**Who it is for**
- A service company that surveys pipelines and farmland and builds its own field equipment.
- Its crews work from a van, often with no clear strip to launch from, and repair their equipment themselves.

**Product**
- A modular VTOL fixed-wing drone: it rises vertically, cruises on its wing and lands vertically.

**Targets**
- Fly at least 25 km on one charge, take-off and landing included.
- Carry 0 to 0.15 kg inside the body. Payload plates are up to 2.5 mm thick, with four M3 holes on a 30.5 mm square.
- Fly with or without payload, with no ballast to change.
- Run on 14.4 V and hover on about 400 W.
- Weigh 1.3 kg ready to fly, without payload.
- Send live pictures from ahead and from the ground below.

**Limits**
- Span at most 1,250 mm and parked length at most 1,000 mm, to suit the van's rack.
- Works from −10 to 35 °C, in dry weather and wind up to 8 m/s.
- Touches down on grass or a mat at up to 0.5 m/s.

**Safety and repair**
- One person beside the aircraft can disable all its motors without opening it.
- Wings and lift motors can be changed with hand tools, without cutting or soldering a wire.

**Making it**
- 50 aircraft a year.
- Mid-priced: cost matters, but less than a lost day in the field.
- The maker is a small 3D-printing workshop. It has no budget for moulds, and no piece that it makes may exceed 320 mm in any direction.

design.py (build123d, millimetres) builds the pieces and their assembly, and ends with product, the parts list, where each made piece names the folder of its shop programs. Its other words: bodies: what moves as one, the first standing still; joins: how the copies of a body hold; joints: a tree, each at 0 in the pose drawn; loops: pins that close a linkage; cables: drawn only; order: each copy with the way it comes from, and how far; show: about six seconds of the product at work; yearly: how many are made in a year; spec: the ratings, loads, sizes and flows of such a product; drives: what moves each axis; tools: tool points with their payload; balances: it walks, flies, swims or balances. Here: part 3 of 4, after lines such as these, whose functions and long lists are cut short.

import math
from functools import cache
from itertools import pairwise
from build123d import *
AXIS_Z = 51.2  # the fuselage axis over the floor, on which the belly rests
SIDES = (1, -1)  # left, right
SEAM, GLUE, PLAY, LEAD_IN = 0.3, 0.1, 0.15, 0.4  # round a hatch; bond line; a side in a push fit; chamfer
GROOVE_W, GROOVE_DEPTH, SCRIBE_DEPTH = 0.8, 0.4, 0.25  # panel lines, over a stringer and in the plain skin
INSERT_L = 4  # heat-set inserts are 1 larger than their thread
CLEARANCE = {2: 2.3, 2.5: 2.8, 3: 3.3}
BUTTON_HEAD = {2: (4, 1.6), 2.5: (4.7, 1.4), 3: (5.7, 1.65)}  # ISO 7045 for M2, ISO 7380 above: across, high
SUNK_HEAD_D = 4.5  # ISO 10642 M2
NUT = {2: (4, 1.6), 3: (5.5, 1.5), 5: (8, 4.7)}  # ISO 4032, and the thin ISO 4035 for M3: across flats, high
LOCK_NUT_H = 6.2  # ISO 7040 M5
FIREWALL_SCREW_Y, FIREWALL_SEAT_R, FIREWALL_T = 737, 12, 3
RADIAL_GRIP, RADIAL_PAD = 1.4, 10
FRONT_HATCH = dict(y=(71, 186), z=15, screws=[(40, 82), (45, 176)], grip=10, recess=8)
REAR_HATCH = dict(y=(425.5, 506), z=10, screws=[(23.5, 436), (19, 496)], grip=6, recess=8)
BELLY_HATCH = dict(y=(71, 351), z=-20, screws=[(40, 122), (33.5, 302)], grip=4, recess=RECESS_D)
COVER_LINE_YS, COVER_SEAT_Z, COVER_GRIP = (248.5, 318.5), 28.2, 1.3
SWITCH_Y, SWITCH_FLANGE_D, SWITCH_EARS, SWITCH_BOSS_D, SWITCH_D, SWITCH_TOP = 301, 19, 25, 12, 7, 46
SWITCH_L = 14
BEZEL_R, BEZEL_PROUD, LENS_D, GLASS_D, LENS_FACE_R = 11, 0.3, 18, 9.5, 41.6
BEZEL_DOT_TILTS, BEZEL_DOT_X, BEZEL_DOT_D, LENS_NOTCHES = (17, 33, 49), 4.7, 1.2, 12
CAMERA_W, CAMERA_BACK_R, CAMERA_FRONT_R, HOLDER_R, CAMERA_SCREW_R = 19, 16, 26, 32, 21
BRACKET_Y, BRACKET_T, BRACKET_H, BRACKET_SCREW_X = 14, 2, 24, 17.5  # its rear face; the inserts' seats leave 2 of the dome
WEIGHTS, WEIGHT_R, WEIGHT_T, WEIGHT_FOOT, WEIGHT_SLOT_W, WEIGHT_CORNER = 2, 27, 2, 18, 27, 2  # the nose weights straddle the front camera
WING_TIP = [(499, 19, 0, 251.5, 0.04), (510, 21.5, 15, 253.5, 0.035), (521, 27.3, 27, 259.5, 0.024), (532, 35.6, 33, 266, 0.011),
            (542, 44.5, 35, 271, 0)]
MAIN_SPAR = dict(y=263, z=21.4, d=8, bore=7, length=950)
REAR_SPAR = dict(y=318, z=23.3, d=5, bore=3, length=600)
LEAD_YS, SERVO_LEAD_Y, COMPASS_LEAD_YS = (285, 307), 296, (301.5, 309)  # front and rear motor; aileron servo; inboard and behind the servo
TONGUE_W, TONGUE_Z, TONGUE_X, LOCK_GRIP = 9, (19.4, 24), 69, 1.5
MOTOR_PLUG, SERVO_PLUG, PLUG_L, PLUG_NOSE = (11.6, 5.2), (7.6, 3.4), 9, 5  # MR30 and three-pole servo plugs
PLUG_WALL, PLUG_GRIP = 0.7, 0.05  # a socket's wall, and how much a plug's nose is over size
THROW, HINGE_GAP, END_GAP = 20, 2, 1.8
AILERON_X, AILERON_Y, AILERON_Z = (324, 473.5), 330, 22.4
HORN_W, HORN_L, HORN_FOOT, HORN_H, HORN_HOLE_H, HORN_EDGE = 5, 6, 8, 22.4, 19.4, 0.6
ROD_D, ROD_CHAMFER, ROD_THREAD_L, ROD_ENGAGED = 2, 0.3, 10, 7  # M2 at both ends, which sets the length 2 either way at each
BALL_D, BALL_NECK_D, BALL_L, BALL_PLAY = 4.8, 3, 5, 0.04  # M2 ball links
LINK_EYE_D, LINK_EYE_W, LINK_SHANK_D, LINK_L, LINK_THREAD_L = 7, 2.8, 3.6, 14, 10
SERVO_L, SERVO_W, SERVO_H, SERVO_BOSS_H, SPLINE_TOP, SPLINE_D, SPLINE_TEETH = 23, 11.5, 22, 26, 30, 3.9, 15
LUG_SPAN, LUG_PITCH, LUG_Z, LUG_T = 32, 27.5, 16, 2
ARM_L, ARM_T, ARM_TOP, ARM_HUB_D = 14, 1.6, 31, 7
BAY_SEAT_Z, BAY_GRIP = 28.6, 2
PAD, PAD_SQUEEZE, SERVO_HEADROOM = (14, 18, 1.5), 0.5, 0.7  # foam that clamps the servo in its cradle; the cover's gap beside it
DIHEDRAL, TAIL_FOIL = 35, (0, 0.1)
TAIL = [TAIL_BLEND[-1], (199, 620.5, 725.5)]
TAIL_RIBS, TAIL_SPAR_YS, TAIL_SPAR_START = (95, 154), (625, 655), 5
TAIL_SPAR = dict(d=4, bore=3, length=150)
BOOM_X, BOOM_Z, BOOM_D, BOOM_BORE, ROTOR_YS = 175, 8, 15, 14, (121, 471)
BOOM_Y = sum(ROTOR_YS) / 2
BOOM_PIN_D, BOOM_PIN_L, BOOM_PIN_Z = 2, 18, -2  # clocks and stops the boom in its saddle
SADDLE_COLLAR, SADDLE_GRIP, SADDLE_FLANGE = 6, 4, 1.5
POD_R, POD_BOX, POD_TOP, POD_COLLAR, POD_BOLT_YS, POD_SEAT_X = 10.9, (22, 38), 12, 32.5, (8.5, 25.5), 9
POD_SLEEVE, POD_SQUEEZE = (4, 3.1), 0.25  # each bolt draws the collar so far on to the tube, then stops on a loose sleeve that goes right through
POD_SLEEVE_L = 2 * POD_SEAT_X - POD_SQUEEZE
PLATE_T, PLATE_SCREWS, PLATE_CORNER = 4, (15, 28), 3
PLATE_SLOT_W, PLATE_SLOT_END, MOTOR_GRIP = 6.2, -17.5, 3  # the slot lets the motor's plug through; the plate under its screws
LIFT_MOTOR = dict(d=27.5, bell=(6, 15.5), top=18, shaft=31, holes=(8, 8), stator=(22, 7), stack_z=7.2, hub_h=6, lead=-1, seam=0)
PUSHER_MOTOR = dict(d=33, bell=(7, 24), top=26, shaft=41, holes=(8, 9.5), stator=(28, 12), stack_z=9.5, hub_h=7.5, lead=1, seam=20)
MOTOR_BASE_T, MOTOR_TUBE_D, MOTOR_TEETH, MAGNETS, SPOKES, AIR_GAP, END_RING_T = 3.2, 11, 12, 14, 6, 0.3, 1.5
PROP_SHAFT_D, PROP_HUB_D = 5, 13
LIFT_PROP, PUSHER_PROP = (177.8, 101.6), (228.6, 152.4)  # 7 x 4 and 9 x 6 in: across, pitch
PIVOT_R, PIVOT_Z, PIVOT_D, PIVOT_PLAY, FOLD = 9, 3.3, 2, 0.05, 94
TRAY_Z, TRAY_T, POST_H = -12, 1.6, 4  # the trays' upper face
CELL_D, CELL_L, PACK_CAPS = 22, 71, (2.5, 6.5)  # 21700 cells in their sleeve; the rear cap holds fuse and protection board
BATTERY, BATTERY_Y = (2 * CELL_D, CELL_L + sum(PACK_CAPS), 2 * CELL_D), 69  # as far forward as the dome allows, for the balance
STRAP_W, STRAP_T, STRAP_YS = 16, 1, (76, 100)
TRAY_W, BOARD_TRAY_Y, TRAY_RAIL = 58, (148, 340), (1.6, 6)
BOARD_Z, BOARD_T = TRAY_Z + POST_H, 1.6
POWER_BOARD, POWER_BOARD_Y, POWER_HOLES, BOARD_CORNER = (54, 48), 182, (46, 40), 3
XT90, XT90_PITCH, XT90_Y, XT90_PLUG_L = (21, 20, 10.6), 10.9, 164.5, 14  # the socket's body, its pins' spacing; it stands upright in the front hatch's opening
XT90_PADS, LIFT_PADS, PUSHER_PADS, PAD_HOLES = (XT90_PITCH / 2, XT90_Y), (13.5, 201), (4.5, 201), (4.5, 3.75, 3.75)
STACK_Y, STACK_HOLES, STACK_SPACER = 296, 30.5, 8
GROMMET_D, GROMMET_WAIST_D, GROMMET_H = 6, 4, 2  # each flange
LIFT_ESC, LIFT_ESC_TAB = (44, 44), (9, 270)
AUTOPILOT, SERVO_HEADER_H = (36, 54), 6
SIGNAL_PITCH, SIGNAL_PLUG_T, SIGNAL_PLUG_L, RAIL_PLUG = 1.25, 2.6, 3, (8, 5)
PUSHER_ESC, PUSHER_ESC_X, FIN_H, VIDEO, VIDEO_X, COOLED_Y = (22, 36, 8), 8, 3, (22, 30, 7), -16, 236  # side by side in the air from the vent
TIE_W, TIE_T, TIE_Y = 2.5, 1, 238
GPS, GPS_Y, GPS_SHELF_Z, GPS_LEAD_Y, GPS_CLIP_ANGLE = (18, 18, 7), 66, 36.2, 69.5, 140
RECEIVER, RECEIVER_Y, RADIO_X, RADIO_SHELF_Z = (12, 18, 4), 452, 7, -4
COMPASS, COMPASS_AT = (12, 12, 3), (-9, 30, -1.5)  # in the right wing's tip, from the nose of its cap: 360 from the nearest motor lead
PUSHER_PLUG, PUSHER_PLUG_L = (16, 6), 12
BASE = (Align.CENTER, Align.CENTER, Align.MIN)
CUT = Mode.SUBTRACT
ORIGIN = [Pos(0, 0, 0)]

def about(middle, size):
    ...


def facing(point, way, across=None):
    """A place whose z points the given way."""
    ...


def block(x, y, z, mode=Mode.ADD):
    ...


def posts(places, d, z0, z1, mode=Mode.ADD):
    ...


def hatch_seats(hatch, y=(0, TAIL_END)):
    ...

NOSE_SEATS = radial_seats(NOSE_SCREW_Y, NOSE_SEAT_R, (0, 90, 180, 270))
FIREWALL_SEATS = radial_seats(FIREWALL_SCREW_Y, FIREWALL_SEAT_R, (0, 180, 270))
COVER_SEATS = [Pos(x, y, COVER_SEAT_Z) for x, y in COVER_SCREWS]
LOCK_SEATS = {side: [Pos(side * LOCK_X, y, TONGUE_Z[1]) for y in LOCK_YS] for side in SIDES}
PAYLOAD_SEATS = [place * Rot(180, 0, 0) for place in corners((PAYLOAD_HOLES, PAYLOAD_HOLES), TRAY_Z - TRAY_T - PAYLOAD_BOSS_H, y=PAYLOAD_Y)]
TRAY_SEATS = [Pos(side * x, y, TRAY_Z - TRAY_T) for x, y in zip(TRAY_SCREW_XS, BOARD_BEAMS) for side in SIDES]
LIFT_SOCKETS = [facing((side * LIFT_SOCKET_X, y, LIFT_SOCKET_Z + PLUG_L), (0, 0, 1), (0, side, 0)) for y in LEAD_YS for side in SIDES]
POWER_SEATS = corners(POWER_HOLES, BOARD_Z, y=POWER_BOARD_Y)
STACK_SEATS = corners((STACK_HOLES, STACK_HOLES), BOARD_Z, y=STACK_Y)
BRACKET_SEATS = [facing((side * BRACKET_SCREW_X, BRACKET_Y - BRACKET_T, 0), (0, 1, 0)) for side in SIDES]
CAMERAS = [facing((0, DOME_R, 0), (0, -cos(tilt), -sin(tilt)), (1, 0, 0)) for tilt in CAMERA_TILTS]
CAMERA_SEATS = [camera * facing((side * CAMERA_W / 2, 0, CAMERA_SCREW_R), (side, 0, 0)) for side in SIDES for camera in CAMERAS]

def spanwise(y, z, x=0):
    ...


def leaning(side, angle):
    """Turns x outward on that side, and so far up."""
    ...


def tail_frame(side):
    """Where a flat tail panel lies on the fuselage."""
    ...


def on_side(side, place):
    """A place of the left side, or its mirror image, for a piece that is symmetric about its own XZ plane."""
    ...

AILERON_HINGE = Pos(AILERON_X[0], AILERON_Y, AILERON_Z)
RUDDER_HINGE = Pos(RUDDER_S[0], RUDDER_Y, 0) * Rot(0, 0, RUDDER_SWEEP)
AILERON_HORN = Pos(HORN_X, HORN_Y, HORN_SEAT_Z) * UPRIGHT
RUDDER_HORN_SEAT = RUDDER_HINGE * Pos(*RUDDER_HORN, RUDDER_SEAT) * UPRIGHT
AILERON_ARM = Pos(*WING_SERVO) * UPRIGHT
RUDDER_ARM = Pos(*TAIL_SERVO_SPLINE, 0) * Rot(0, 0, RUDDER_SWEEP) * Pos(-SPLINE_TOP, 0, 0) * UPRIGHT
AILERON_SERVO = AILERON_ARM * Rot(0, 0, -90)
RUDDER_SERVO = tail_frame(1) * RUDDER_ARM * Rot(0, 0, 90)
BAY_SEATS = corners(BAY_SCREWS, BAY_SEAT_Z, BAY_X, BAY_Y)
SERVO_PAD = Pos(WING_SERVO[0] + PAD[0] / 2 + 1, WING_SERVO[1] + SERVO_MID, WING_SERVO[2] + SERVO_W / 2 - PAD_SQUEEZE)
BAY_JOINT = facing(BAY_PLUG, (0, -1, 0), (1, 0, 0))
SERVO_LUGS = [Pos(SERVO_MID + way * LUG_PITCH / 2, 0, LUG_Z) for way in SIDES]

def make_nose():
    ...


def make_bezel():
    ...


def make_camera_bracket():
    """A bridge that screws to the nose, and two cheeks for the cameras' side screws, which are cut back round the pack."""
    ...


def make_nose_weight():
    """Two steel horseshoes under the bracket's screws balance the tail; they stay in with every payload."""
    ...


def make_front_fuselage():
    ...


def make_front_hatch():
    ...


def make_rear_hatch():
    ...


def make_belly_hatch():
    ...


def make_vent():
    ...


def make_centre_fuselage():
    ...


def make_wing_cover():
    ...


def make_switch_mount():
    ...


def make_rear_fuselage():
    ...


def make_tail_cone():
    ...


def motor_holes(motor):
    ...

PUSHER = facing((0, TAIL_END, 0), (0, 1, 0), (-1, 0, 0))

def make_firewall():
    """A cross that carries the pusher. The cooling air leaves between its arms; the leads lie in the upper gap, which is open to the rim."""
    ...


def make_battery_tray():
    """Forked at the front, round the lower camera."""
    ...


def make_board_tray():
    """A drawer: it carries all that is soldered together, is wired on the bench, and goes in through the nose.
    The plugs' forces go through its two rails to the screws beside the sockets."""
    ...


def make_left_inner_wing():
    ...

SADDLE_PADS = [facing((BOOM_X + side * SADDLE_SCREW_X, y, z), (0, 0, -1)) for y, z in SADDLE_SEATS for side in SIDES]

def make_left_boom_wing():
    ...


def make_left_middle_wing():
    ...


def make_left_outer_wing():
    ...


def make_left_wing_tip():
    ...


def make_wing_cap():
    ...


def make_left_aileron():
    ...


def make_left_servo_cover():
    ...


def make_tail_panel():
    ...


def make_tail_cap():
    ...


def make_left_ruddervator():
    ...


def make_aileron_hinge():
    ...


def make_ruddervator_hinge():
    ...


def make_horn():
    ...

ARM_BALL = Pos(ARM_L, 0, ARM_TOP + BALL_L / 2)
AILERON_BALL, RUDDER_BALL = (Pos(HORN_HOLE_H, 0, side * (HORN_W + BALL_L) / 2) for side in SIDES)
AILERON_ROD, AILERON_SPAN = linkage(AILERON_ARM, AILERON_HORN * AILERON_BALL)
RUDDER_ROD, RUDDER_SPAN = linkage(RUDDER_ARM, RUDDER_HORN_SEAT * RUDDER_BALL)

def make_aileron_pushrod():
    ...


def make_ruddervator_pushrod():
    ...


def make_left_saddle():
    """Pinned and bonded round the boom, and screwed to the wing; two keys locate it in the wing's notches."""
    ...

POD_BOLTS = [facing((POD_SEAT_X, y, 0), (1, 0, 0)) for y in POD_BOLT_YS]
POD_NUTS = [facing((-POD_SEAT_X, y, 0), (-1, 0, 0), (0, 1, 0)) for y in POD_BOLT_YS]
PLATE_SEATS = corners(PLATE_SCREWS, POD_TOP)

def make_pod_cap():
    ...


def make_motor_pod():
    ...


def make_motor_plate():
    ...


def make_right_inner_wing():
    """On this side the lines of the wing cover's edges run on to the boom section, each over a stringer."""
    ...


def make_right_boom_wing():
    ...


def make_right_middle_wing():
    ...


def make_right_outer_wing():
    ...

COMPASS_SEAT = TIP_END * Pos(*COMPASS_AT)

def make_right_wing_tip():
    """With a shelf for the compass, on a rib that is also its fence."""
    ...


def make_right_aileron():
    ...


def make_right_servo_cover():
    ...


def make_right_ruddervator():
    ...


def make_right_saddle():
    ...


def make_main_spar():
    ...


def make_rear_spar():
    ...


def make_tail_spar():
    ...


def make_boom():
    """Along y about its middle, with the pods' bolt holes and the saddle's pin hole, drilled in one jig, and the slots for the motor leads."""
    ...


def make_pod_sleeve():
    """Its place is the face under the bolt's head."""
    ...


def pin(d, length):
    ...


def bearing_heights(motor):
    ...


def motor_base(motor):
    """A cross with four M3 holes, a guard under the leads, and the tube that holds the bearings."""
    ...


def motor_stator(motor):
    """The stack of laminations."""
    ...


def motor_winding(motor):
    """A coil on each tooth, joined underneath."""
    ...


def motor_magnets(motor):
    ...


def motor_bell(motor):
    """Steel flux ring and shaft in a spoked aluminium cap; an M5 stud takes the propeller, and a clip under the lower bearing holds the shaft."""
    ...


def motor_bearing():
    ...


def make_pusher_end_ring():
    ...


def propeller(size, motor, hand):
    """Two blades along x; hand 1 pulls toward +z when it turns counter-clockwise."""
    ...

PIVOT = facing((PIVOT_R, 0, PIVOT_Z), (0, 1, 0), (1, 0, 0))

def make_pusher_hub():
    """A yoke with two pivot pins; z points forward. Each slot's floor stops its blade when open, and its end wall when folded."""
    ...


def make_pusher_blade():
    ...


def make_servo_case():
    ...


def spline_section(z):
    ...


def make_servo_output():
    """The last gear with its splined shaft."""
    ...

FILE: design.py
def make_servo_arm():
    with BuildPart() as piece:
        posts(ORIGIN, ARM_HUB_D, SERVO_BOSS_H + 2 * SEAM, ARM_TOP)
        with BuildSketch(Plane.XY.offset(ARM_TOP - ARM_T)):
            Polygon((0, -2.8), (ARM_L, -2.4), (ARM_L, 2.4), (0, 2.8), align=None)
            with Locations((ARM_L, 0)):
                Circle(2.4)
            with Locations([(ARM_L - 3.5 * k, 0) for k in range(3)]):
                Circle((ROD_D + GLUE) / 2, mode=CUT)
        extrude(amount=ARM_T)
        extrude(spline_section(SERVO_BOSS_H), SPLINE_TOP - SERVO_BOSS_H, mode=CUT)
        posts(ORIGIN, CLEARANCE[2], 0, ARM_TOP, CUT)
    return piece.part


def make_servo_pad():
    with BuildPart() as piece:
        Box(*PAD, align=BASE)
    return piece.part


def make_link_ball():
    with BuildPart() as piece:
        Sphere(BALL_D / 2)
        Cylinder(BALL_NECK_D / 2, BALL_L)
        Cylinder((ROD_D + GLUE) / 2, BALL_L, mode=CUT)
    return piece.part


def make_ball_link():
    """An eye round the ball, and a tapped shank along x."""
    with BuildPart() as piece:
        Cylinder(LINK_EYE_D / 2, LINK_EYE_W)
        posts([spanwise(0, 0)], LINK_SHANK_D, LINK_EYE_D / 2 - LEAD_IN, LINK_L)
        posts([spanwise(0, 0)], ROD_D, LINK_L - LINK_THREAD_L, LINK_L, CUT)
        Sphere((BALL_D + BALL_PLAY) / 2, mode=CUT)
    return piece.part


def make_camera():
    """z runs out from the dome's centre."""
    with BuildPart() as piece:
        with BuildSketch(Plane.XY.offset(CAMERA_BACK_R)):
            RectangleRounded(CAMERA_W, CAMERA_W, 2)
        extrude(amount=CAMERA_FRONT_R - CAMERA_BACK_R)
        posts(ORIGIN, 14, CAMERA_FRONT_R, HOLDER_R)
        posts(ORIGIN, 12, CAMERA_FRONT_R - 1, HOLDER_R, CUT)
        posts([facing((side * CAMERA_W / 2, 0, CAMERA_SCREW_R), (side, 0, 0)) for side in SIDES], 2, -4.5, 0, CUT)
    return piece.part


def make_lens():
    with BuildPart() as piece:
        posts(ORIGIN, LENS_D, HOLDER_R, LENS_FACE_R)
        chamfer(piece.edges().group_by(Axis.Z)[-1], 0.7)
        posts(ORIGIN, 12, CAMERA_FRONT_R + 0.5, HOLDER_R)
        posts(ORIGIN, GLASS_D + 4, LENS_FACE_R - 0.4, LENS_FACE_R, CUT)
        with Locations((0, 0, LENS_FACE_R)), PolarLocations(GLASS_D / 2 + 2.5, LENS_NOTCHES):
            Box(1.6, GROOVE_W, 2 * SCRIBE_DEPTH, mode=CUT)
        posts(ORIGIN, GLASS_D, LENS_FACE_R - 3, LENS_FACE_R, CUT)
        posts(ORIGIN, GLASS_D + 1, LENS_FACE_R - 3, LENS_FACE_R - 1.5, CUT)  # the glass's rim is caught here
        posts(ORIGIN, GLASS_D - 1.5, CAMERA_FRONT_R, LENS_FACE_R, CUT)
    return piece.part


def make_lens_glass():
    with BuildPart() as piece:
        with BuildSketch(Plane.XZ):
            with BuildLine():
                front = TangentArc((0, LENS_FACE_R + 0.3), (GLASS_D / 2, LENS_FACE_R - 0.4), tangent=(1, 0))
                Polyline(front @ 1, (GLASS_D / 2, LENS_FACE_R - 3), (0, LENS_FACE_R - 3), front @ 0)
            make_face()
        revolve(axis=Axis.Z)
        posts(ORIGIN, GLASS_D + 1, LENS_FACE_R - 3, LENS_FACE_R - 1.5)
    return piece.part


def make_safety_switch():
    with BuildPart() as piece:
        posts(ORIGIN, SWITCH_D, -SWITCH_L, -0.5)
        posts(ORIGIN, SWITCH_D - 1.5, -1, 0.3)
    return piece.part


def module(size, chip=0):
    """A board or block on z = 0, with a shield or aerial on top."""
    with BuildPart() as piece:
        with BuildSketch():
            RectangleRounded(*size[:2], 2)
        extrude(amount=size[2] - chip)
        if chip:
            Box(size[0] - 3, size[1] - 3, size[2], align=BASE)
    return piece.part


def make_battery():
    """Four cells, two by two, between insulating end caps."""
    middle = Plane((0, (PACK_CAPS[0] - PACK_CAPS[1]) / 2, CELL_D), (1, 0, 0), (0, -1, 0))
    with BuildPart() as piece:
        with BuildSketch(middle):
            with GridLocations(CELL_D, CELL_D, 2, 2):
                Circle(CELL_D / 2 - 0.1)
            Rectangle(1.4 * CELL_D, 1.4 * CELL_D)
        extrude(amount=CELL_L / 2, both=True)
        for way, cap in zip(SIDES, PACK_CAPS):
            with BuildSketch(middle.offset(way * CELL_L / 2)):
                RectangleRounded(BATTERY[0], BATTERY[2], CELL_D / 2)
            extrude(amount=way * cap)
    return piece.part


def make_strap():
    height = BATTERY[2] + TRAY_T - GLUE
    with BuildPart() as piece:
        for grow, mode in ((STRAP_T, Mode.ADD), (0, CUT)):
            with BuildSketch(Plane((0, 0, height / 2 - TRAY_T), (1, 0, 0), (0, -1, 0))):
                Rectangle(BATTERY[0] + 2 * (SEAM + grow), height + 2 * grow)
                fillet(vertices().group_by(Axis.Y)[-1], CELL_D / 2 + grow)
                fillet(vertices().group_by(Axis.Y)[0], 1 + grow)
            extrude(amount=STRAP_W / 2, both=True, mode=mode)
    return piece.part


def keyed(size, z0, z1, mode=Mode.ADD):
    """A plug's nose: two corners are cut off so that it goes in one way round."""
    with BuildSketch(Plane.XY.offset(z0)) as section:
        Rectangle(*size)
        chamfer(section.vertices().group_by(Axis.Y)[-1], size[1] / 3)
    extrude(section.sketch, z1 - z0, mode=mode)


def socket(size, length, nose):
    """Its mouth is at z = 0 and looks up."""
    with BuildPart() as piece:
        block(about(0, size[0]), about(0, size[1]), (-length, 0))
        keyed([s - 2 * PLUG_WALL for s in size], -nose, 0, CUT)
    return piece.part


def plug(size, length, nose):
    with BuildPart() as piece:
        block(about(0, size[0]), about(0, size[1]), (0, length))
        keyed([s - 2 * PLUG_WALL + PLUG_GRIP for s in size], -nose, 0)
    return piece.part


def make_battery_socket():
    """Stands on the board, with two pins through it."""
    with BuildPart() as piece:
        add(socket((XT90[0], XT90[2]), XT90[1], 8))
        posts([Pos(side * XT90_PITCH / 2, 0, -XT90[1]) for side in SIDES], PAD_HOLES[0] - 0.2, -BOARD_T - 1, 0)
    return piece.part


def make_battery_plug():
    return plug((XT90[0], XT90[2]), XT90_PLUG_L, 8)


def signal_size(poles):
    return SIGNAL_PITCH * (poles + 1), SIGNAL_PLUG_T


def signal_plug(poles):
    with BuildPart() as piece:
        keyed(signal_size(poles), -SIGNAL_PLUG_L, SIGNAL_PLUG_L)
    return piece.part


def signal_header(place, poles):
    """On a board; its mouth is at the place."""
    size = signal_size(poles)
    with BuildPart(mode=Mode.PRIVATE) as header:
        block(about(0, size[0] + 2), about(0, size[1] + 1), (-SIGNAL_PLUG_L - 1, 0))
        keyed([s - PLUG_GRIP for s in size], -SIGNAL_PLUG_L, 0, CUT)
    add(place * header.part)


def edge_socket(x, y):
    """At a board's front or rear edge, looking out."""
    way = math.copysign(1, y)
    return facing((x, y, BOARD_T + SIGNAL_PLUG_T / 2 + 0.5), (0, way, 0), (-way, 0, 0))


def upright_socket(x, y, floor=BOARD_T):
    return Pos(x, y, floor + SIGNAL_PLUG_L + 1)


AUTOPILOT_Z = BOARD_Z + BOARD_T + STACK_SPACER + GROMMET_H
AUTOPILOT_END = AUTOPILOT[1] / 2
# The flight controller's sockets: poles and place
SOCKETS = {"video": (4, edge_socket(-13.5, -AUTOPILOT_END)), "front camera": (3, edge_socket(-5.5, -AUTOPILOT_END)),
           "supply": (6, edge_socket(3.75, -AUTOPILOT_END)), "down camera": (3, edge_socket(13, -AUTOPILOT_END)),
           "compass": (4, edge_socket(-11.5, AUTOPILOT_END)), "throttles": (8, edge_socket(0, AUTOPILOT_END)), "receiver": (4, edge_socket(11.5, AUTOPILOT_END)),
           "pusher": (4, upright_socket(6, -17)), "satellite": (4, upright_socket(-6, -7)), "switch": (3, upright_socket(6, -7)), "payload": (4, upright_socket(0, 3))}
SERVO_HEADERS = [*(Pos(side * 14, SERVO_LEAD_Y - STACK_Y, BOARD_T + SERVO_HEADER_H) * Rot(0, 0, side * 90) for side in SIDES),
                 *(Pos(side * 6, 11, BOARD_T + SERVO_HEADER_H) for side in SIDES)]  # ailerons, then ruddervators
RAIL_HEADER = Pos(-6, -17, BOARD_T + SERVO_HEADER_H)
THROTTLE_SOCKET = (8, edge_socket(0, LIFT_ESC[1] / 2))  # on the lift controller


def make_lift_controller():
    (tab_x, tab_y), (poles, place) = LIFT_ESC_TAB, THROTTLE_SOCKET
    with BuildPart() as piece:
        with BuildSketch():
            RectangleRounded(*LIFT_ESC, 4)
            with Locations((0, tab_y - STACK_Y + 2)):
                RectangleRounded(2 * tab_x + 8, 12, 2)
            with GridLocations(STACK_HOLES, STACK_HOLES, 2, 2):
                Circle(CLEARANCE[3] / 2, mode=CUT)
        extrude(amount=BOARD_T)
        with Locations((0, -2, BOARD_T)), GridLocations(5.8, 6.4, 4, 6):  # switching transistors
            Box(5, 6, 1, align=BASE)
        signal_header(place, poles)
    return piece.part


def make_pusher_controller():
    """With a finned heat sink along the air's way."""
    width, length, height = PUSHER_ESC
    with BuildPart() as piece:
        add(module((width, length, height - FIN_H)))
        with Locations((0, 1, height - FIN_H)), GridLocations((width - 1) / 7, 0, 8, 1):
            Box(1, length - 16, FIN_H, align=BASE)
    return piece.part


def make_cable_tie():
    height = PUSHER_ESC[2] + TRAY_T
    with BuildPart() as piece:
        with BuildSketch(Plane((0, 0, height / 2 - TRAY_T), (1, 0, 0), (0, -1, 0))):
            RectangleRounded(PUSHER_ESC[0] + 2 * TIE_T, height + 2 * TIE_T, TIE_T)
            Rectangle(PUSHER_ESC[0], height, mode=CUT)
        extrude(amount=TIE_W / 2, both=True)
    return piece.part


def make_flight_controller():
    with BuildPart() as piece:
        with BuildSketch():
            RectangleRounded(*AUTOPILOT, 0.5)
            with GridLocations(STACK_HOLES, STACK_HOLES, 2, 2):
                Circle(GROMMET_WAIST_D / 2, mode=CUT)
        extrude(amount=BOARD_T)
        for y, size in ((0, 14), (-14, 4), (14, 6)):  # processor, gyro, video overlay
            block(about(0, size), about(y, size), (-1.4, 0))
        for poles, place in SOCKETS.values():
            signal_header(place, poles)
        with Locations(*SERVO_HEADERS):
            add(socket(SERVO_PLUG, SERVO_HEADER_H, PLUG_NOSE))
        with Locations(RAIL_HEADER):
            add(socket(RAIL_PLUG, SERVO_HEADER_H, PLUG_NOSE))
    return piece.part


def make_grommet():
    """Keeps the propellers' shaking from the gyros."""
    with BuildPart() as piece:
        posts(ORIGIN, GROMMET_WAIST_D, 0, BOARD_T)
        posts([Pos(0, 0, z) for z in (-GROMMET_H, BOARD_T)], GROMMET_D, 0, GROMMET_H)
        posts(ORIGIN, 3, -GROMMET_H, BOARD_T + GROMMET_H, CUT)
    return piece.part


def make_spacer():
    with BuildPart() as piece:
        posts(ORIGIN, 5.5, 0, STACK_SPACER)
        posts(ORIGIN, CLEARANCE[3], 0, STACK_SPACER, CUT)
    return piece.part


def make_power_board():
    with BuildPart() as piece:
        with BuildSketch():
            RectangleRounded(*POWER_BOARD, BOARD_CORNER)
            with GridLocations(*POWER_HOLES, 2, 2):
                Circle(1.6, mode=CUT)
            for (x, y), d in zip((XT90_PADS, LIFT_PADS, PUSHER_PADS), PAD_HOLES):
                with Locations([(side * x, y - POWER_BOARD_Y) for side in SIDES]):
                    Circle(d / 2, mode=CUT)
        extrude(amount=BOARD_T)
    return piece.part


# ======== Fasteners: a screw bears on z = 0 and points down


def shank(thread, length):
    posts(ORIGIN, thread, 0.12 * thread - length, 0)
    with Locations((0, 0, -length)):
        Cone(0.38 * thread, thread / 2, 0.12 * thread, align=BASE)


def drive_socket(thread, top):
    with BuildSketch(Plane.XY.offset(top)) as section:
        RegularPolygon(thread / 3, 6, major_radius=False)
    extrude(section.sketch, -0.35 * thread, mode=CUT)


def button_screw(thread, length):
    d, height = BUTTON_HEAD[math.floor(thread) if thread == 2.2 else thread]
    with BuildPart() as piece:
        with BuildSketch(Plane.XZ):
            with BuildLine():
                crown = RadiusArc((d / 4, height), (d / 2, height / 6), 0.6 * d)
                Polyline(crown @ 1, (d / 2, 0), (0, 0), (0, height), crown @ 0)
            make_face()
        revolve(axis=Axis.Z)
        shank(thread, length)
        drive_socket(thread, height)
    return piece.part


def sunk_screw(length):
    with BuildPart() as piece:
        with Locations((0, 0, 1 - SUNK_HEAD_D / 2)):
            Cone(1, SUNK_HEAD_D / 2, SUNK_HEAD_D / 2 - 1, align=BASE)
        shank(2, length)
        drive_socket(2, 0)
    return piece.part


def insert(thread):
    with BuildPart() as piece:
        posts(ORIGIN, thread + 1, -INSERT_L, 0)
        posts(ORIGIN, thread, -INSERT_L, 0, CUT)
    return piece.part


def nut(thread, top=None):
    flats, height = NUT[thread]
    with BuildPart() as piece:
        with BuildSketch():
            RegularPolygon(flats / 2, 6, major_radius=False)
        extrude(amount=height)
        if top:
            posts(ORIGIN, flats - 0.5, height, top)
        posts(ORIGIN, thread, 0, top or height, CUT)
    return piece.part


# ======== Where everything goes

UP = Pos(0, 0, AXIS_Z)
NAMED_SIDES = list(zip(SIDES, ("Left", "Right")))


def both(place):
    return [on_side(side, place) for side in SIDES]


def raised(places, by):
    return [place * Pos(0, 0, by) for place in places]


PODS = [Pos(side * BOOM_X, y, BOOM_Z) * Rot(0, 0, turn) for y, turn in zip(ROTOR_YS, (0, 180)) for side in SIDES]
LIFTS = raised(PODS, POD_TOP + PLATE_T)  # front left, front right, rear left, rear right
PUSHER_PROP_SEAT = PUSHER * Pos(0, 0, PUSHER_MOTOR["top"] + PUSHER_MOTOR["hub_h"]) * Rot(180, 0, 0)  # its cambered face looks forward
BLADES = [PUSHER_PROP_SEAT * Rot(0, 0, turn) for turn in (0, 180)]
PARKED = Rot(0, 0, 90)
ARMS = both(AILERON_ARM) + both(tail_frame(1) * RUDDER_ARM)  # ailerons, then ruddervators
SERVOS = both(AILERON_SERVO) + both(RUDDER_SERVO)
HORNS = both(AILERON_HORN) + both(tail_frame(1) * RUDDER_HORN_SEAT)
RODS = both(AILERON_ROD) + both(tail_frame(1) * RUDDER_ROD)
ROD_SPANS = [AILERON_SPAN] * 2 + [RUDDER_SPAN] * 2
LINKS = [rod * end for rod, span in zip(RODS, ROD_SPANS) for end in (Pos(0, 0, 0), Pos(span, 0, 0) * Rot(0, 0, 180))]  # at the arm, at the horn
HORN_BALLS = [horn * ball for horn, ball in zip(HORNS, [AILERON_BALL] * 2 + [RUDDER_BALL] * 2)]
BALLS = [place for arm, ball in zip(ARMS, HORN_BALLS) for place in (arm * ARM_BALL, ball)]
# The faces under the nuts of the balls' bolts, whose heads lie outboard
ARM_BOLTS = [arm * Pos(ARM_L, 0, ARM_TOP - ARM_T) for arm in ARMS]
HORN_BOLTS = [horn * Pos(HORN_HOLE_H, 0, -HORN_W / 2 - behind) for horn, behind in zip(HORNS, (0, 0, BALL_L, BALL_L))]
LINK_NUTS = [place * Rot(180, 0, 0) for pair in zip(ARM_BOLTS, HORN_BOLTS) for place in pair]
HINGES = both(AILERON_HINGE) + both(tail_frame(1) * RUDDER_HINGE)
LEAVES = [Pos(AILERON_HINGE.position), Pos(-AILERON_X[1], AILERON_Y, AILERON_Z), *(tail_frame(side) * RUDDER_HINGE for side in SIDES)]
TAIL_SPARS = [tail_frame(side) * spanwise(y, 0, TAIL_SPAR_START + TAIL_SPAR["length"] / 2) for side in SIDES for y in TAIL_SPAR_YS]
TAIL_CAPS = [tail_frame(side) * Pos(*TAIL[-1][:2]) for side in SIDES]
WING_CAPS = [Pos(side * x, lead, z) * leaning(side, lean) for x, z, lean, lead, _ in WING_TIP[-1:] for side in SIDES]
BOOM_PINS = [Pos(side * BOOM_X, BOOM_Y, BOOM_PIN_Z) for side in SIDES]
AUTOPILOT_PLACE, LIFT_ESC_PLACE = (Pos(0, STACK_Y, z) for z in (AUTOPILOT_Z, BOARD_Z))
PUSHER_ESC_PLACE, VIDEO_PLACE = (Pos(x, COOLED_Y, TRAY_Z) for x in (PUSHER_ESC_X, VIDEO_X))
SERVO_JOINTS = both(BAY_JOINT) + [AUTOPILOT_PLACE * header for header in SERVO_HEADERS]  # servo bays, then flight controller
RAIL_JOINT = AUTOPILOT_PLACE * RAIL_HEADER
PUSHER_JOINT = facing((0, BOARD_TRAY_Y[1], TRAY_Z + PUSHER_PLUG[1] / 2), (0, 1, 0), (-1, 0, 0))
BATTERY_JOINT = Pos(0, XT90_Y, BOARD_Z + BOARD_T + XT90[1])
# Each signal plug: poles, place, and the board that takes it
SIGNAL_PLUGS = {**{name: (poles, AUTOPILOT_PLACE * place, "Flight controller-1") for name, (poles, place) in SOCKETS.items() if name != "payload"},
                "lift": (THROTTLE_SOCKET[0], LIFT_ESC_PLACE * THROTTLE_SOCKET[1], "Lift controller-1")}
PLUG_NAMES = {3: "Signal plug", 4: "Four-pole plug", 6: "Six-pole plug", 8: "Eight-pole plug"}
PLUG_PLACES = {size: [place for poles, place, _ in SIGNAL_PLUGS.values() if poles == size] for size in PLUG_NAMES}
RECEIVER_PLACE, COMPASS_PLACE = Pos(RADIO_X, RECEIVER_Y, RADIO_SHELF_Z), on_side(-1, COMPASS_SEAT)
GPS_PLACE = Pos(0, GPS_Y, GPS_SHELF_Z)
WEIGHT_PLACES = [facing((0, BRACKET_Y + k * WEIGHT_T, 0), (0, -1, 0), (1, 0, 0)) for k in range(1, WEIGHTS + 1)]

# Each screwed joint: the faces that take its inserts or threads, and the thickness under its heads
SEATS = {
    "Nose": (NOSE_SEATS, RADIAL_GRIP),
    "Bracket": (BRACKET_SEATS, BRACKET_T + WEIGHTS * WEIGHT_T),
    "Camera": (CAMERA_SEATS, BRACKET_T),
    "Front hatch": (hatch_seats(FRONT_HATCH), FRONT_HATCH["grip"]),
    "Rear hatch": (hatch_seats(REAR_HATCH), REAR_HATCH["grip"]),
    "Belly hatch": (hatch_seats(BELLY_HATCH), BELLY_HATCH["grip"]),
    "Wing cover": (COVER_SEATS, COVER_GRIP),
    "Lock": (LOCK_SEATS[1] + LOCK_SEATS[-1], LOCK_GRIP),
    "Firewall": (FIREWALL_SEATS, RADIAL_GRIP),
    "Pusher": ([PUSHER * hole * Rot(180, 0, 0) for hole in motor_holes(PUSHER_MOTOR)], FIREWALL_T),
    "Payload": (PAYLOAD_SEATS, 0),
    "Board": (POWER_SEATS, BOARD_T),
    "Tray": (TRAY_SEATS, TRAY_RAIL[1]),
    "Stack": (STACK_SEATS, 2 * (BOARD_T + GROMMET_H) + STACK_SPACER),
    "Saddle": ([on_side(side, pad) for side in SIDES for pad in SADDLE_PADS], SADDLE_GRIP),
    "Plate": ([pod * seat for pod in PODS for seat in PLATE_SEATS], PLATE_T),
    "Motor": ([lift * hole * Rot(180, 0, 0) for lift in LIFTS for hole in motor_holes(LIFT_MOTOR)], MOTOR_GRIP),
    "Pod": ([pod * bolt for pod in PODS for bolt in POD_BOLTS], 0),
    "Servo cover": ([on_side(side, seat) for side in SIDES for seat in BAY_SEATS], BAY_GRIP),
    "Lug": ([servo * lug for servo in SERVOS[2:] for lug in SERVO_LUGS], LUG_T),
    "Arm": (ARMS, ARM_TOP),
    "Link": (ARM_BOLTS, ARM_T + BALL_L),
    "Horn": (HORN_BOLTS, HORN_W + BALL_L),
}
INSERT_THREADS = {"Saddle": 2.5, "Plate": 2, "Servo cover": 2}  # the others are M3

POD_NUT_PLACES = [pod * place for pod in PODS for place in POD_NUTS]


def copies(places, piece):
    return [UP * place * piece for place in places]


def screws(joint, screw):
    return copies(raised(*SEATS[joint]), screw)


def inserts(joint):
    return copies(SEATS[joint][0], insert(INSERT_THREADS.get(joint, 3)))


if __name__ == "__main__":
    m2x5, m3x6, m3x10, tail_panel = button_screw(2, 5), button_screw(3, 6), button_screw(3, 10), make_tail_panel()
    prop_seats = raised(LIFTS, LIFT_MOTOR["top"])
    assembly = Compound(children=[
        UP * make_centre_fuselage(),  # Centre fuselage-1
        UP * make_front_fuselage(),  # Front fuselage-1
        UP * make_rear_fuselage(),  # Rear fuselage-1
        UP * make_tail_cone(),  # Tail cone-1
        UP * make_nose(),  # Nose-1
        UP * make_bezel(),  # Bezel-1
        UP * make_camera_bracket(),  # Camera bracket-1
        *copies(WEIGHT_PLACES, make_nose_weight()),  # Nose weight
        UP * make_front_hatch(),  # Front hatch-1
        UP * make_vent(),  # Vent-1
        UP * make_wing_cover(),  # Wing cover-1
        UP * make_switch_mount(),  # Switch mount-1
        UP * make_rear_hatch(),  # Rear hatch-1
        UP * make_belly_hatch(),  # Belly hatch-1
        UP * make_firewall(),  # Firewall-1
        UP * make_battery_tray(),  # Battery tray-1
        UP * make_board_tray(),  # Board tray-1
        UP * make_left_inner_wing(),  # Left inner wing-1
        UP * make_left_boom_wing(),  # Left boom wing-1
        UP * make_left_middle_wing(),  # Left middle wing-1
        UP * make_left_outer_wing(),  # Left outer wing-1
        UP * make_left_wing_tip(),  # Left wing tip-1
        UP * make_left_aileron(),  # Left aileron-1
        UP * make_left_servo_cover(),  # Left servo cover-1
        UP * make_left_saddle(),  # Left saddle-1
        UP * make_right_inner_wing(),  # Right inner wing-1
        UP * make_right_boom_wing(),  # Right boom wing-1
        UP * make_right_middle_wing(),  # Right middle wing-1
        UP * make_right_outer_wing(),  # Right outer wing-1
        UP * make_right_wing_tip(),  # Right wing tip-1
        UP * make_right_aileron(),  # Right aileron-1
        UP * make_right_servo_cover(),  # Right servo cover-1
        UP * make_right_saddle(),  # Right saddle-1
        UP * spanwise(MAIN_SPAR["y"], MAIN_SPAR["z"]) * make_main_spar(),  # Main spar-1
        UP * spanwise(REAR_SPAR["y"], REAR_SPAR["z"]) * make_rear_spar(),  # Rear spar-1
        UP * tail_frame(1) * tail_panel,  # Tail panel-1
        UP * tail_frame(-1) * tail_panel,  # Tail panel-2
        UP * tail_frame(1) * make_left_ruddervator(),  # Left ruddervator-1
        UP * Rot(0, DIHEDRAL, 0) * make_right_ruddervator(),  # Right ruddervator-1
        *copies(WING_CAPS, make_wing_cap()),  # Wing cap
        *copies(TAIL_CAPS, make_tail_cap()),  # Tail cap
        *copies(TAIL_SPARS, make_tail_spar()),  # Tail spar
        *copies(LEAVES[:2], make_aileron_hinge()),  # Aileron hinge
        *copies(LEAVES[2:], make_ruddervator_hinge()),  # Ruddervator hinge
        *copies(HORNS, make_horn()),  # Horn
        *copies(SERVOS, make_servo_case()),  # Servo case
        *copies(both(SERVO_PAD), make_servo_pad()),  # Servo pad
        *copies(ARMS, make_servo_output()),  # Servo output
        *copies(ARMS, make_servo_arm()),  # Servo arm
        *copies(RODS[:2], make_aileron_pushrod()),  # Aileron pushrod
        *copies(RODS[2:], make_ruddervator_pushrod()),  # Ruddervator pushrod
        *copies(LINKS, make_ball_link()),  # Ball link
        *copies(BALLS, make_link_ball()),  # Link ball
        *copies([Pos(side * BOOM_X, BOOM_Y, BOOM_Z) for side in SIDES], make_boom()),  # Boom
        *copies(BOOM_PINS, pin(BOOM_PIN_D, BOOM_PIN_L)),  # Boom pin
        *copies(PODS, make_motor_pod()),  # Motor pod
        *copies(PODS, make_pod_cap()),  # Pod cap
        *copies(raised(PODS, POD_TOP), make_motor_plate()),  # Motor plate
        *copies(LIFTS, motor_base(LIFT_MOTOR)),  # Lift motor base
        *copies(LIFTS, motor_stator(LIFT_MOTOR)),  # Lift motor stator
        *copies(LIFTS, motor_winding(LIFT_MOTOR)),  # Lift motor winding
        *copies([lift * Pos(0, 0, z) for lift in LIFTS for z in bearing_heights(LIFT_MOTOR)], motor_bearing()),  # Lift motor bearing
        *copies(LIFTS, motor_bell(LIFT_MOTOR)),  # Lift motor bell
        *copies(LIFTS, motor_magnets(LIFT_MOTOR)),  # Lift motor magnets
        *copies([prop_seats[k] * PARKED for k in (0, 3)], propeller(LIFT_PROP, LIFT_MOTOR, -1)),  # Clockwise propeller
        *copies([prop_seats[k] * PARKED for k in (1, 2)], propeller(LIFT_PROP, LIFT_MOTOR, 1)),  # Counter-clockwise propeller
        UP * PUSHER * motor_base(PUSHER_MOTOR),  # Pusher base-1
        UP * PUSHER * motor_stator(PUSHER_MOTOR),  # Pusher stator-1
        UP * PUSHER * motor_winding(PUSHER_MOTOR),  # Pusher winding-1
        *copies([PUSHER * Pos(0, 0, z) for z in bearing_heights(PUSHER_MOTOR)], motor_bearing()),  # Pusher bearing
        UP * PUSHER * motor_bell(PUSHER_MOTOR),  # Pusher bell-1
        UP * PUSHER * motor_magnets(PUSHER_MOTOR),  # Pusher magnets-1
        UP * PUSHER * make_pusher_end_ring(),  # Pusher end ring-1
        UP * PUSHER_PROP_SEAT * make_pusher_hub(),  # Pusher hub-1
        *copies(BLADES, make_pusher_blade()),  # Pusher blade
        *copies([*raised(prop_seats, LIFT_MOTOR["hub_h"]), PUSHER * Pos(0, 0, PUSHER_MOTOR["top"] + PUSHER_MOTOR["hub_h"])], nut(5, LOCK_NUT_H)),  # Propeller nut
        *copies(CAMERAS, make_camera()),  # Camera
        *copies(CAMERAS, make_lens()),  # Lens
        *copies(CAMERAS, make_lens_glass()),  # Lens glass
        UP * Pos(0, BATTERY_Y, TRAY_Z) * make_battery(),  # Battery-1
        *copies([Pos(0, y, TRAY_Z) for y in STRAP_YS], make_strap()),  # Strap
        UP * BATTERY_JOINT * make_battery_plug(),  # Battery plug-1
        UP * BATTERY_JOINT * make_battery_socket(),  # Battery socket-1
        UP * Pos(0, POWER_BOARD_Y, BOARD_Z) * make_power_board(),  # Power board-1
        UP * LIFT_ESC_PLACE * make_lift_controller(),  # Lift controller-1
        *copies(raised(STACK_SEATS, BOARD_T), make_spacer()),  # Spacer
        UP * AUTOPILOT_PLACE * make_flight_controller(),  # Flight controller-1
        *copies(raised(STACK_SEATS, AUTOPILOT_Z - BOARD_Z), make_grommet()),  # Grommet
        *copies(PLUG_PLACES[3], signal_plug(3)),  # Signal plug
        *copies(PLUG_PLACES[4], signal_plug(4)),  # Four-pole plug
        *copies(PLUG_PLACES[6], signal_plug(6)),  # Six-pole plug
        *copies(PLUG_PLACES[8], signal_plug(8)),  # Eight-pole plug
        UP * RAIL_JOINT * plug(RAIL_PLUG, PLUG_L, PLUG_NOSE),  # Rail plug-1
        UP * PUSHER_ESC_PLACE * make_pusher_controller(),  # Pusher controller-1
        UP * Pos(PUSHER_ESC_X, TIE_Y, TRAY_Z) * make_cable_tie(),  # Cable tie-1
        UP * GPS_PLACE * module(GPS, 4),  # Satellite receiver-1
        UP * VIDEO_PLACE * module(VIDEO, 3),  # Video transmitter-1
        UP * RECEIVER_PLACE * module(RECEIVER, 1.5),  # Radio receiver-1
        UP * COMPASS_PLACE * module(COMPASS, 1.4),  # Compass-1
        UP * Pos(0, SWITCH_Y, SWITCH_TOP) * make_safety_switch(),  # Safety switch-1
        *copies(LIFT_SOCKETS, socket(MOTOR_PLUG, PLUG_L, PLUG_NOSE)),  # Motor socket
        *copies(LIFT_SOCKETS, plug(MOTOR_PLUG, PLUG_L, PLUG_NOSE)),  # Motor plug
        UP * PUSHER_JOINT * socket(PUSHER_PLUG, PUSHER_PLUG_L, PLUG_NOSE),  # Pusher socket-1
        UP * PUSHER_JOINT * plug(PUSHER_PLUG, PUSHER_PLUG_L, PLUG_NOSE),  # Pusher plug-1
        *copies(SERVO_JOINTS[:2], socket(SERVO_PLUG, PLUG_L, PLUG_NOSE)),  # Servo socket
        *copies(SERVO_JOINTS, plug(SERVO_PLUG, PLUG_L, PLUG_NOSE)),  # Servo plug
        *inserts("Nose"),  # Nose insert
        *screws("Nose", m3x6),  # Nose screw
        *inserts("Bracket"),  # Bracket insert
        *screws("Bracket", m3x10),  # Bracket screw
        *screws("Camera", m2x5),  # Camera screw
        *inserts("Front hatch"),  # Front hatch insert
        *screws("Front hatch", button_screw(3, 14)),  # Front hatch screw
        *inserts("Rear hatch"),  # Rear hatch insert
        *screws("Rear hatch", m3x10),  # Rear hatch screw
        *inserts("Belly hatch"),  # Belly hatch insert
        *screws("Belly hatch", button_screw(3, 8)),  # Belly hatch screw
        *inserts("Wing cover"),  # Wing cover insert
        *screws("Wing cover", m3x6),  # Wing cover screw
        *inserts("Lock"),  # Lock insert
        *screws("Lock", m3x6),  # Lock screw
        *inserts("Firewall"),  # Firewall insert
        *screws("Firewall", m3x6),  # Firewall screw
        *screws("Pusher", m3x6),  # Pusher screw
        *inserts("Payload"),  # Payload insert
        *screws("Payload", m3x6),  # Payload screw
        *inserts("Board"),  # Board insert
        *screws("Board", m3x6),  # Board screw
        *inserts("Tray"),  # Tray insert
        *screws("Tray", m3x10),  # Tray screw
        *inserts("Stack"),  # Stack insert
        *screws("Stack", button_screw(3, 20)),  # Stack screw
        *inserts("Saddle"),  # Saddle insert
        *screws("Saddle", button_screw(2.5, 8)),  # Saddle screw
        *inserts("Plate"),  # Plate insert
        *screws("Plate", sunk_screw(8)),  # Plate screw
        *screws("Motor", m3x6),  # Motor screw
        *copies(SEATS["Pod"][0], make_pod_sleeve()),  # Pod sleeve
        *screws("Pod", button_screw(3, 20)),  # Pod screw
        *copies(POD_NUT_PLACES, nut(3)),  # Pod nut
        *inserts("Servo cover"),  # Servo cover insert
        *screws("Servo cover", sunk_screw(6)),  # Servo cover screw
        *screws("Lug", button_screw(2.2, 6.5)),  # Lug screw
        *screws("Arm", m2x5),  # Arm screw
        *screws("Link", button_screw(2, 10)),  # Link screw
        *screws("Horn", button_screw(2, 12)),  # Horn screw
        *copies(LINK_NUTS, nut(2)),  # Link nut
    ])


# ======== The product

BLUE, TAN, GREY, BLACK = "#3f4378 plastic", "#dcc096 plastic", "#4b4a46 plastic", "#1c1c1c plastic"
STEEL, ALLOY = dict(finish="blackened steel"), dict(finish="#1c1c1c paint", material="aluminium 7075-T6")
LIFT_UNIT = "outrunner motor 2207, 1500 rpm/V, 14.4 V 32 A"
PUSHER_UNIT = "outrunner motor 2812, 1150 rpm/V, 14.4 V 38 A"
FOLDING_UNIT = "folding pusher propeller 9 x 6 in, with aluminium yoke and return springs"
SERVO_UNIT = "micro servo 12 g, metal gears, 5 V, 0.2 N m"
LINK_UNIT = "ball link M2, nylon, self-locking on its rod, with 4.8 mm ball"
AUTOPILOT_UNIT = "fixed-wing flight controller with gyros, barometer, video switch, separate 5 A servo rail and grommets, 5 V 1.5 W"
LENS_UNIT = "camera lens M12 x 0.5, 2.1 mm"
SERVO_STALL, SERVO_SPEED = 0.2, 545  # N m, degrees a second


def made(name, finish, material="PA12"):
    return {name: {"folder": name.lower().replace(" ", "_"), "material": material, "finish": finish}}


def bought(name, what, finish, grams=None, material=None, **more):
    return {name: {"bought": what, "finish": finish, **({"grams": grams} if grams else {}), **({"material": material} if material else {}), **more}}


def thread(d, pitch, start, end, male=False):
    return {"male": male, "d": d, "pitch": pitch, "from": list(start), "to": list(end)}


def motor_pieces(name, unit, motor, grams):
    base, stator, winding, bell, magnets = grams
    holes = [thread(3, 0.5, hole.position, hole.position + (0, 0, MOTOR_BASE_T)) for hole in motor_holes(motor)]
    stud = [thread(PROP_SHAFT_D, 0.8, (0, 0, motor["shaft"]), (0, 0, motor["top"] + 2), True)]
    return {**bought(f"{name} base", unit, "#2a2a28 paint", base, "aluminium 6061-T6", threads=holes),
            **bought(f"{name} stator", unit, "#2f5a35 paint", stator, "electrical steel M270-35A"),
            **bought(f"{name} winding", unit, "copper", winding, "copper"),
            **bought(f"{name} bearing", unit, "steel", 0.8, "bearing steel 100Cr6"),
            **bought(f"{name} bell", unit, "#4b4a46 paint", bell, "steel C45", threads=stud),
            **bought(f"{name} magnets", unit, "nickel", magnets)}


# The screws in the motors and in the stack, and the nuts of the pods and ball links, take thread locker
SCREWS = {"Nose": "ISO7380 M3x6", "Bracket": "ISO7380 M3x10", "Camera": "ISO7045 M2x5", "Front hatch": "ISO7380 M3x14", "Rear hatch": "ISO7380 M3x10",
          "Belly hatch": "ISO7380 M3x8", "Wing cover": "ISO7380 M3x6", "Lock": "ISO7380 M3x6", "Firewall": "ISO7380 M3x6", "Pusher": "ISO7380 M3x6",
          "Board": "ISO7380 M3x6", "Stack": "ISO7380 M3x20", "Saddle": "ISO7380 M2.5x8", "Plate": "ISO10642 M2x8",
          "Motor": "ISO7380 M3x6", "Pod": "ISO7380 M3x20", "Servo cover": "ISO10642 M2x6", "Lug": "TAPPING 2.2x6.5", "Arm": "ISO7045 M2x5",
          "Tray": "ISO7380 M3x10", "Payload": "ISO7380 M3x6", "Link": "ISO7045 M2x10", "Horn": "ISO7045 M2x12"}
# These only clamp nylon or boards, and are light; those in the nose and the motors, and all under M2.5, are steel
ALLOY_SCREWS = ("Front hatch", "Rear hatch", "Belly hatch", "Wing cover", "Lock", "Firewall", "Board", "Stack", "Tray", "Payload", "Pod", "Saddle")
# The piece that each insert is melted into
HOSTS = {"Nose": ["Nose-1"] * 4, "Bracket": ["Nose-1"] * 2, "Front hatch": ["Front fuselage-1"] * 4, "Rear hatch": ["Rear fuselage-1"] * 4,
         "Belly hatch": ["Front fuselage-1"] * 2 + ["Centre fuselage-1"] * 2, "Wing cover": ["Centre fuselage-1"] * 5,
         "Lock": ["Left inner wing-1"] * 2 + ["Right inner wing-1"] * 2, "Firewall": ["Firewall-1"] * 3, "Payload": ["Front fuselage-1"] * 4,
         "Board": ["Board tray-1"] * 4, "Stack": ["Board tray-1"] * 4, "Saddle": ["Left boom wing-1"] * 4 + ["Right boom wing-1"] * 4,
         "Tray": ["Front fuselage-1"] * 2 + ["Centre fuselage-1"] * 4, "Plate": [f"Motor pod-{k}" for k in (1, 2, 3, 4) for _ in range(4)],
         "Servo cover": [f"{side} {part} wing-1" for _, side in NAMED_SIDES for part in ("outer", "outer", "middle", "middle")]}
WING_PARTS = ("inner wing", "boom wing", "middle wing", "outer wing", "wing tip")

PIECES = {}
for entry in (
    *(made(name, BLUE) for name in ("Centre fuselage", "Front fuselage", "Rear fuselage", "Tail cone", "Nose", "Front hatch", "Wing cover", "Rear hatch",
                                    "Belly hatch", "Tail panel", "Tail cap", "Wing cap", "Motor pod", "Pod cap")),
    *(made(f"{side} {part}", BLUE) for _, side in NAMED_SIDES for part in (*WING_PARTS, "aileron", "ruddervator", "saddle")),
    *(made(name, TAN) for name in ("Bezel", "Vent", "Switch mount")),
    *(made(name, GREY) for name in ("Left servo cover", "Right servo cover", "Motor plate", "Horn", "Firewall", "Camera bracket", "Battery tray", "Board tray")),
    *(made(name, TAN, "PET") for name in ("Aileron hinge", "Ruddervator hinge")),
    *(made(name, "aluminium", "aluminium 6061-T6") for name in ("Aileron pushrod", "Ruddervator pushrod")),
    made("Nose weight", "zinc steel", "mild steel S235"),
    made("Power board", "green", "FR4"),
    bought("Main spar", "roll-wrapped carbon tube 8 x 7 x 950", "#3a3a38 plastic", 17.3, "carbon fibre"),
    bought("Rear spar", "carbon tube 5 x 3 x 600", "#3a3a38 plastic", 11.5, "carbon fibre"),
    bought("Tail spar", "carbon tube 4 x 3 x 150", "#3a3a38 plastic", 1.3, "carbon fibre"),
    bought("Boom", "carbon tube 15 x 14 x 350, ground to h9, cut and drilled", "#454541 plastic", 12.3, "carbon fibre"),
    motor_pieces("Lift motor", LIFT_UNIT, LIFT_MOTOR, (3, 7, 5, 8, 4)),
    motor_pieces("Pusher", PUSHER_UNIT, PUSHER_MOTOR, (4, 20, 11, 17, 10)),
    bought("Pusher end ring", PUSHER_UNIT, "aluminium", 2, "aluminium 6061-T6"),
    bought("Clockwise propeller", "propeller 7 x 4 in, clockwise", GREY, 4.5, "PA6-GF30"),
    bought("Counter-clockwise propeller", "propeller 7 x 4 in, counter-clockwise", GREY, 4.5, "PA6-GF30"),
    bought("Pusher hub", FOLDING_UNIT, "#2a2a28 paint", 4, "aluminium 6061-T6"),
    bought("Pusher blade", FOLDING_UNIT, GREY, 3, "PA6-GF30"),
    bought("Propeller nut", "ISO7040 M5", **ALLOY),
    bought("Servo case", SERVO_UNIT, "#1f3380 plastic", 10.5, "ABS"),
    bought("Servo output", SERVO_UNIT, "brass", 1.2, "brass C360", threads=[thread(2, 0.4, (0, 0, SPLINE_TOP), (0, 0, SPLINE_TOP - 5))]),
    bought("Servo pad", "self-adhesive foam pad {} x {} x {}".format(*PAD), BLACK, 0.05, "foam"),
    bought("Servo arm", "servo arm, 15 teeth", BLACK, 0.25, "PA6"),
    bought("Ball link", LINK_UNIT, BLACK, 0.18, "PA6", threads=[thread(ROD_D, 0.4, (LINK_L, 0, 0), (LINK_L - LINK_THREAD_L, 0, 0))]),
    bought("Link ball", LINK_UNIT, "aluminium", 0.13, "aluminium 6061-T6"),
    bought("Link nut", "ISO4032 M2", "blackened steel"),
    bought("Boom pin", f"ISO2338 {BOOM_PIN_D}x{BOOM_PIN_L}", "steel"),
    bought("Cable tie", "cable tie 2.5 x 100", BLACK, 0.25, "PA6", flexible=True),
    bought("Camera", "flight camera 19 x 19, 5 V 0.6 W", BLACK, 4.5, "ABS",
           threads=[thread(12, 0.5, (0, 0, HOLDER_R), (0, 0, CAMERA_FRONT_R - 1)),
                    *(thread(2, 0.4, (side * CAMERA_W / 2, 0, CAMERA_SCREW_R), (side * (CAMERA_W / 2 - 4.5), 0, CAMERA_SCREW_R)) for side in SIDES)]),
    bought("Lens", LENS_UNIT, BLACK, 3, "aluminium 6061-T6", threads=[thread(12, 0.5, (0, 0, HOLDER_R), (0, 0, CAMERA_FRONT_R + 0.5), True)]),
    bought("Lens glass", LENS_UNIT, "clear", 0.5, "glass"),
    bought("Battery", "lithium-ion pack, four tabless 21700 cells, 14.4 V 5000 mAh 70 A, 120 A for 5 s, with 125 A fuse, thermistor, "
                      "and protection board that cuts off at 150 A", "#34406e plastic", 310),
    bought("Strap", "hook-and-loop battery strap 16 x 200", BLACK, 2, "fabric", flexible=True),
    bought("Battery plug", "XT90 plug, female, 90 A", "#e8c21a plastic", 7, "PA6"),
    bought("Battery socket", "XT90 socket for boards, upright, male, 90 A", "#e8c21a plastic", 7, "PA6"),
    bought("Lift controller", "four-channel brushless speed controller, 14.4 V, 4 x 45 A, with current sensor and current limit", "#1d1d22 plastic", 13, "FR4"),
    bought("Pusher controller", "brushless speed controller, 14.4 V 40 A, with heat sink, current sensor, current limit and brake", "#b02a22 plastic", 12),
    bought("Flight controller", AUTOPILOT_UNIT, "#1b3fa0 plastic", 11, "FR4"),
    bought("Grommet", AUTOPILOT_UNIT, "#c0281e rubber", 0.1, "silicone"),
    bought("Spacer", f"nylon spacer 3.3 x 5.5 x {STACK_SPACER}", BLACK, 0.14, "PA6"),
    *(bought(name, f"keyed signal plug, {poles} poles, 1.25 mm pitch, 1 A each", "white plastic", 0.03 * poles, "PA6") for poles, name in PLUG_NAMES.items()),
    bought("Rail plug", "keyed plug, two poles, 3.96 mm pitch, 10 A", "white plastic", 0.5, "PA6"),
    bought("Satellite receiver", "satellite receiver, 5 V 0.2 W", "#c9b48c plastic", 5.5),
    bought("Compass", "three-axis compass module, 5 V 0.02 W", "#1b3fa0 plastic", 0.5, "FR4"),
    bought("Video transmitter", "video transmitter 5.8 GHz with aerial, 5 V 1.5 W", "#55565a plastic", 6),
    bought("Radio receiver", "radio receiver 2.4 GHz with ceramic aerial, 5 V 0.3 W", "#1d1d22 plastic", 1),
    bought("Safety switch", "safety switch, 7 mm push button, 5 V", BLUE, 1.5),
    bought("Motor socket", "MR30 socket, three poles, 30 A", "#e8c21a plastic", 0.9, "PA6"),
    bought("Motor plug", "MR30 plug, three poles, 30 A", "#e8c21a plastic", 0.9, "PA6"),
    bought("Pusher socket", "motor socket, three poles of 3.5 mm, 60 A", "#e8c21a plastic", 1.8, "PA6"),
    bought("Pusher plug", "motor plug, three poles of 3.5 mm, 60 A", "#e8c21a plastic", 1.8, "PA6"),
    bought("Servo socket", "servo socket, three poles, 3 A", BLACK, 0.3, "PA6"),
    bought("Servo plug", "servo plug, three poles, 3 A", BLACK, 0.3, "PA6"),
    bought("Pod sleeve", "aluminium tube {} x {} x {:.2f}".format(*POD_SLEEVE, POD_SLEEVE_L), "aluminium", 0.24, "aluminium 6061-T6"),
    bought("Pod nut", "ISO4035 M3", "blackened steel"),
    *(bought(f"{joint} screw", size, **(ALLOY if joint in ALLOY_SCREWS else STEEL)) for joint, size in SCREWS.items()),
    *(bought(f"{joint} insert", f"INSERT M{INSERT_THREADS.get(joint, 3)}x{INSERT_L}", "brass") for joint in HOSTS),
):
    PIECES.update(entry)
for name in ("Aileron hinge", "Ruddervator hinge"):
    PIECES[name]["flexible"] = True


def numbered(name, numbers):
    return [f"{name}-{k}" for k in numbers]


def spot(place, *point):
    """A point of a place, in the product's frame."""
    return [round(v, 3) for v in (UP * place * Pos(*point or (0, 0, 0))).position]


def heading(axis):
    return [round(v, 5) for v in axis.direction]


# ---- Bodies, joints and drives
ROTORS = ("front left rotor", "front right rotor", "rear left rotor", "rear right rotor")
LIFT_PROPS = ("Clockwise propeller-1", "Counter-clockwise propeller-1", "Counter-clockwise propeller-2", "Clockwise propeller-2")
SURFACES = ("left aileron", "right aileron", "left ruddervator", "right ruddervator")
LEAF_NAMES = numbered("Aileron hinge", (1, 2)) + numbered("Ruddervator hinge", (1, 2))
ROD_NAMES = numbered("Aileron pushrod", (1, 2)) + numbered("Ruddervator pushrod", (1, 2))

BODIES = {"frame": ["Centre fuselage-1"], "pusher": ["Pusher bell-1", "Pusher magnets-1", "Pusher end ring-1", "Pusher hub-1", "Propeller nut-5"]}
JOINTS = [{"name": "pusher", "type": "hinge", "on": "frame", "moves": "pusher", "at": spot(PUSHER), "axis": [0, 1, 0]}]
DRIVES = [{"joint": "pusher", "by": ["Pusher stator-1", "Pusher bell-1"], "rated": 0.15, "peak": 0.3, "speed": 13000 * 6, "brake": False}]
LOOPS, FOLDS = [], ("first blade", "second blade")
for k, (name, blade) in enumerate(zip(FOLDS, BLADES), 1):
    BODIES[name] = [f"Pusher blade-{k}"]
    JOINTS.append({"name": name, "type": "hinge", "on": "pusher", "moves": name, "at": spot(blade * PIVOT), "axis": heading(blade.y_axis), "range": [0, FOLD],
                   "holds_by": "load"})
for k, (name, place) in enumerate(zip(ROTORS, LIFTS), 1):
    BODIES[name] = [f"Lift motor bell-{k}", f"Lift motor magnets-{k}", LIFT_PROPS[k - 1], f"Propeller nut-{k}"]
    JOINTS.append({"name": name, "type": "hinge", "on": "frame", "moves": name, "at": spot(place), "axis": [0, 0, 1]})
    DRIVES.append({"joint": name, "by": [f"Lift motor stator-{k}", f"Lift motor bell-{k}"], "rated": 0.1, "peak": 0.19, "speed": 17000 * 6, "brake": False})
for k, (name, hinge, arm, eye, rod) in enumerate(zip(SURFACES, HINGES, ARMS, HORN_BALLS, RODS), 1):
    axis = heading(hinge.x_axis)
    lever, crank = ((end.position - pivot.position).cross(rod.x_axis.direction).dot(hinge.x_axis.direction) for end, pivot in ((eye, hinge), (rod, arm)))
    leverage = lever / crank
    BODIES[name] = [f"{name.capitalize()}-1", f"Horn-{k}", f"Horn screw-{k}", f"Link ball-{2 * k}", f"Link nut-{2 * k}"]
    BODIES[f"{name} servo"] = [f"Servo output-{k}", f"Servo arm-{k}", f"Arm screw-{k}", f"Link screw-{k}", f"Link ball-{2 * k - 1}", f"Link nut-{2 * k - 1}"]
    BODIES[f"{name} rod"] = [ROD_NAMES[k - 1], *numbered("Ball link", (2 * k - 1, 2 * k))]
    JOINTS += [{"name": name, "type": "hinge", "on": "frame", "moves": name, "at": spot(hinge), "axis": axis, "range": [-THROW, THROW], "flexes": LEAF_NAMES[k - 1]},
               {"name": f"{name} servo", "type": "hinge", "on": "frame", "moves": f"{name} servo", "at": spot(arm, 0, 0, SERVO_BOSS_H), "axis": axis},
               {"name": f"{name} rod", "type": "ball", "on": f"{name} servo", "moves": f"{name} rod", "at": spot(rod), "axis": axis}]
    LOOPS.append({"between": [f"{name} rod", name], "type": "ball", "at": spot(eye), "axis": axis})
    # The servo's torque and speed at the surface, with the linkage's ratio at neutral
    DRIVES.append({"joint": name, "by": [f"Servo case-{k}", f"Servo output-{k}"], "rated": round(SERVO_STALL / 3 * abs(leverage), 2),
                   "peak": round(SERVO_STALL * abs(leverage), 2), "speed": round(SERVO_SPEED / abs(leverage)), "brake": False})

# ---- Joins
# Epoxy, on roughened and primed faces; the right wing's cap is set in silicone, and peels off for the compass
GLUED = [*pairwise(("Front fuselage-1", "Centre fuselage-1", "Rear fuselage-1", "Tail cone-1")), ("Bezel-1", "Nose-1"), ("Vent-1", "Front hatch-1"),
         ("Switch mount-1", "Wing cover-1"), ("Safety switch-1", "Switch mount-1"), ("Battery tray-1", "Front fuselage-1"),
         *((name, "Board tray-1") for name in (*numbered("Motor socket", (1, 2, 3, 4)), "Pusher socket-1"))]
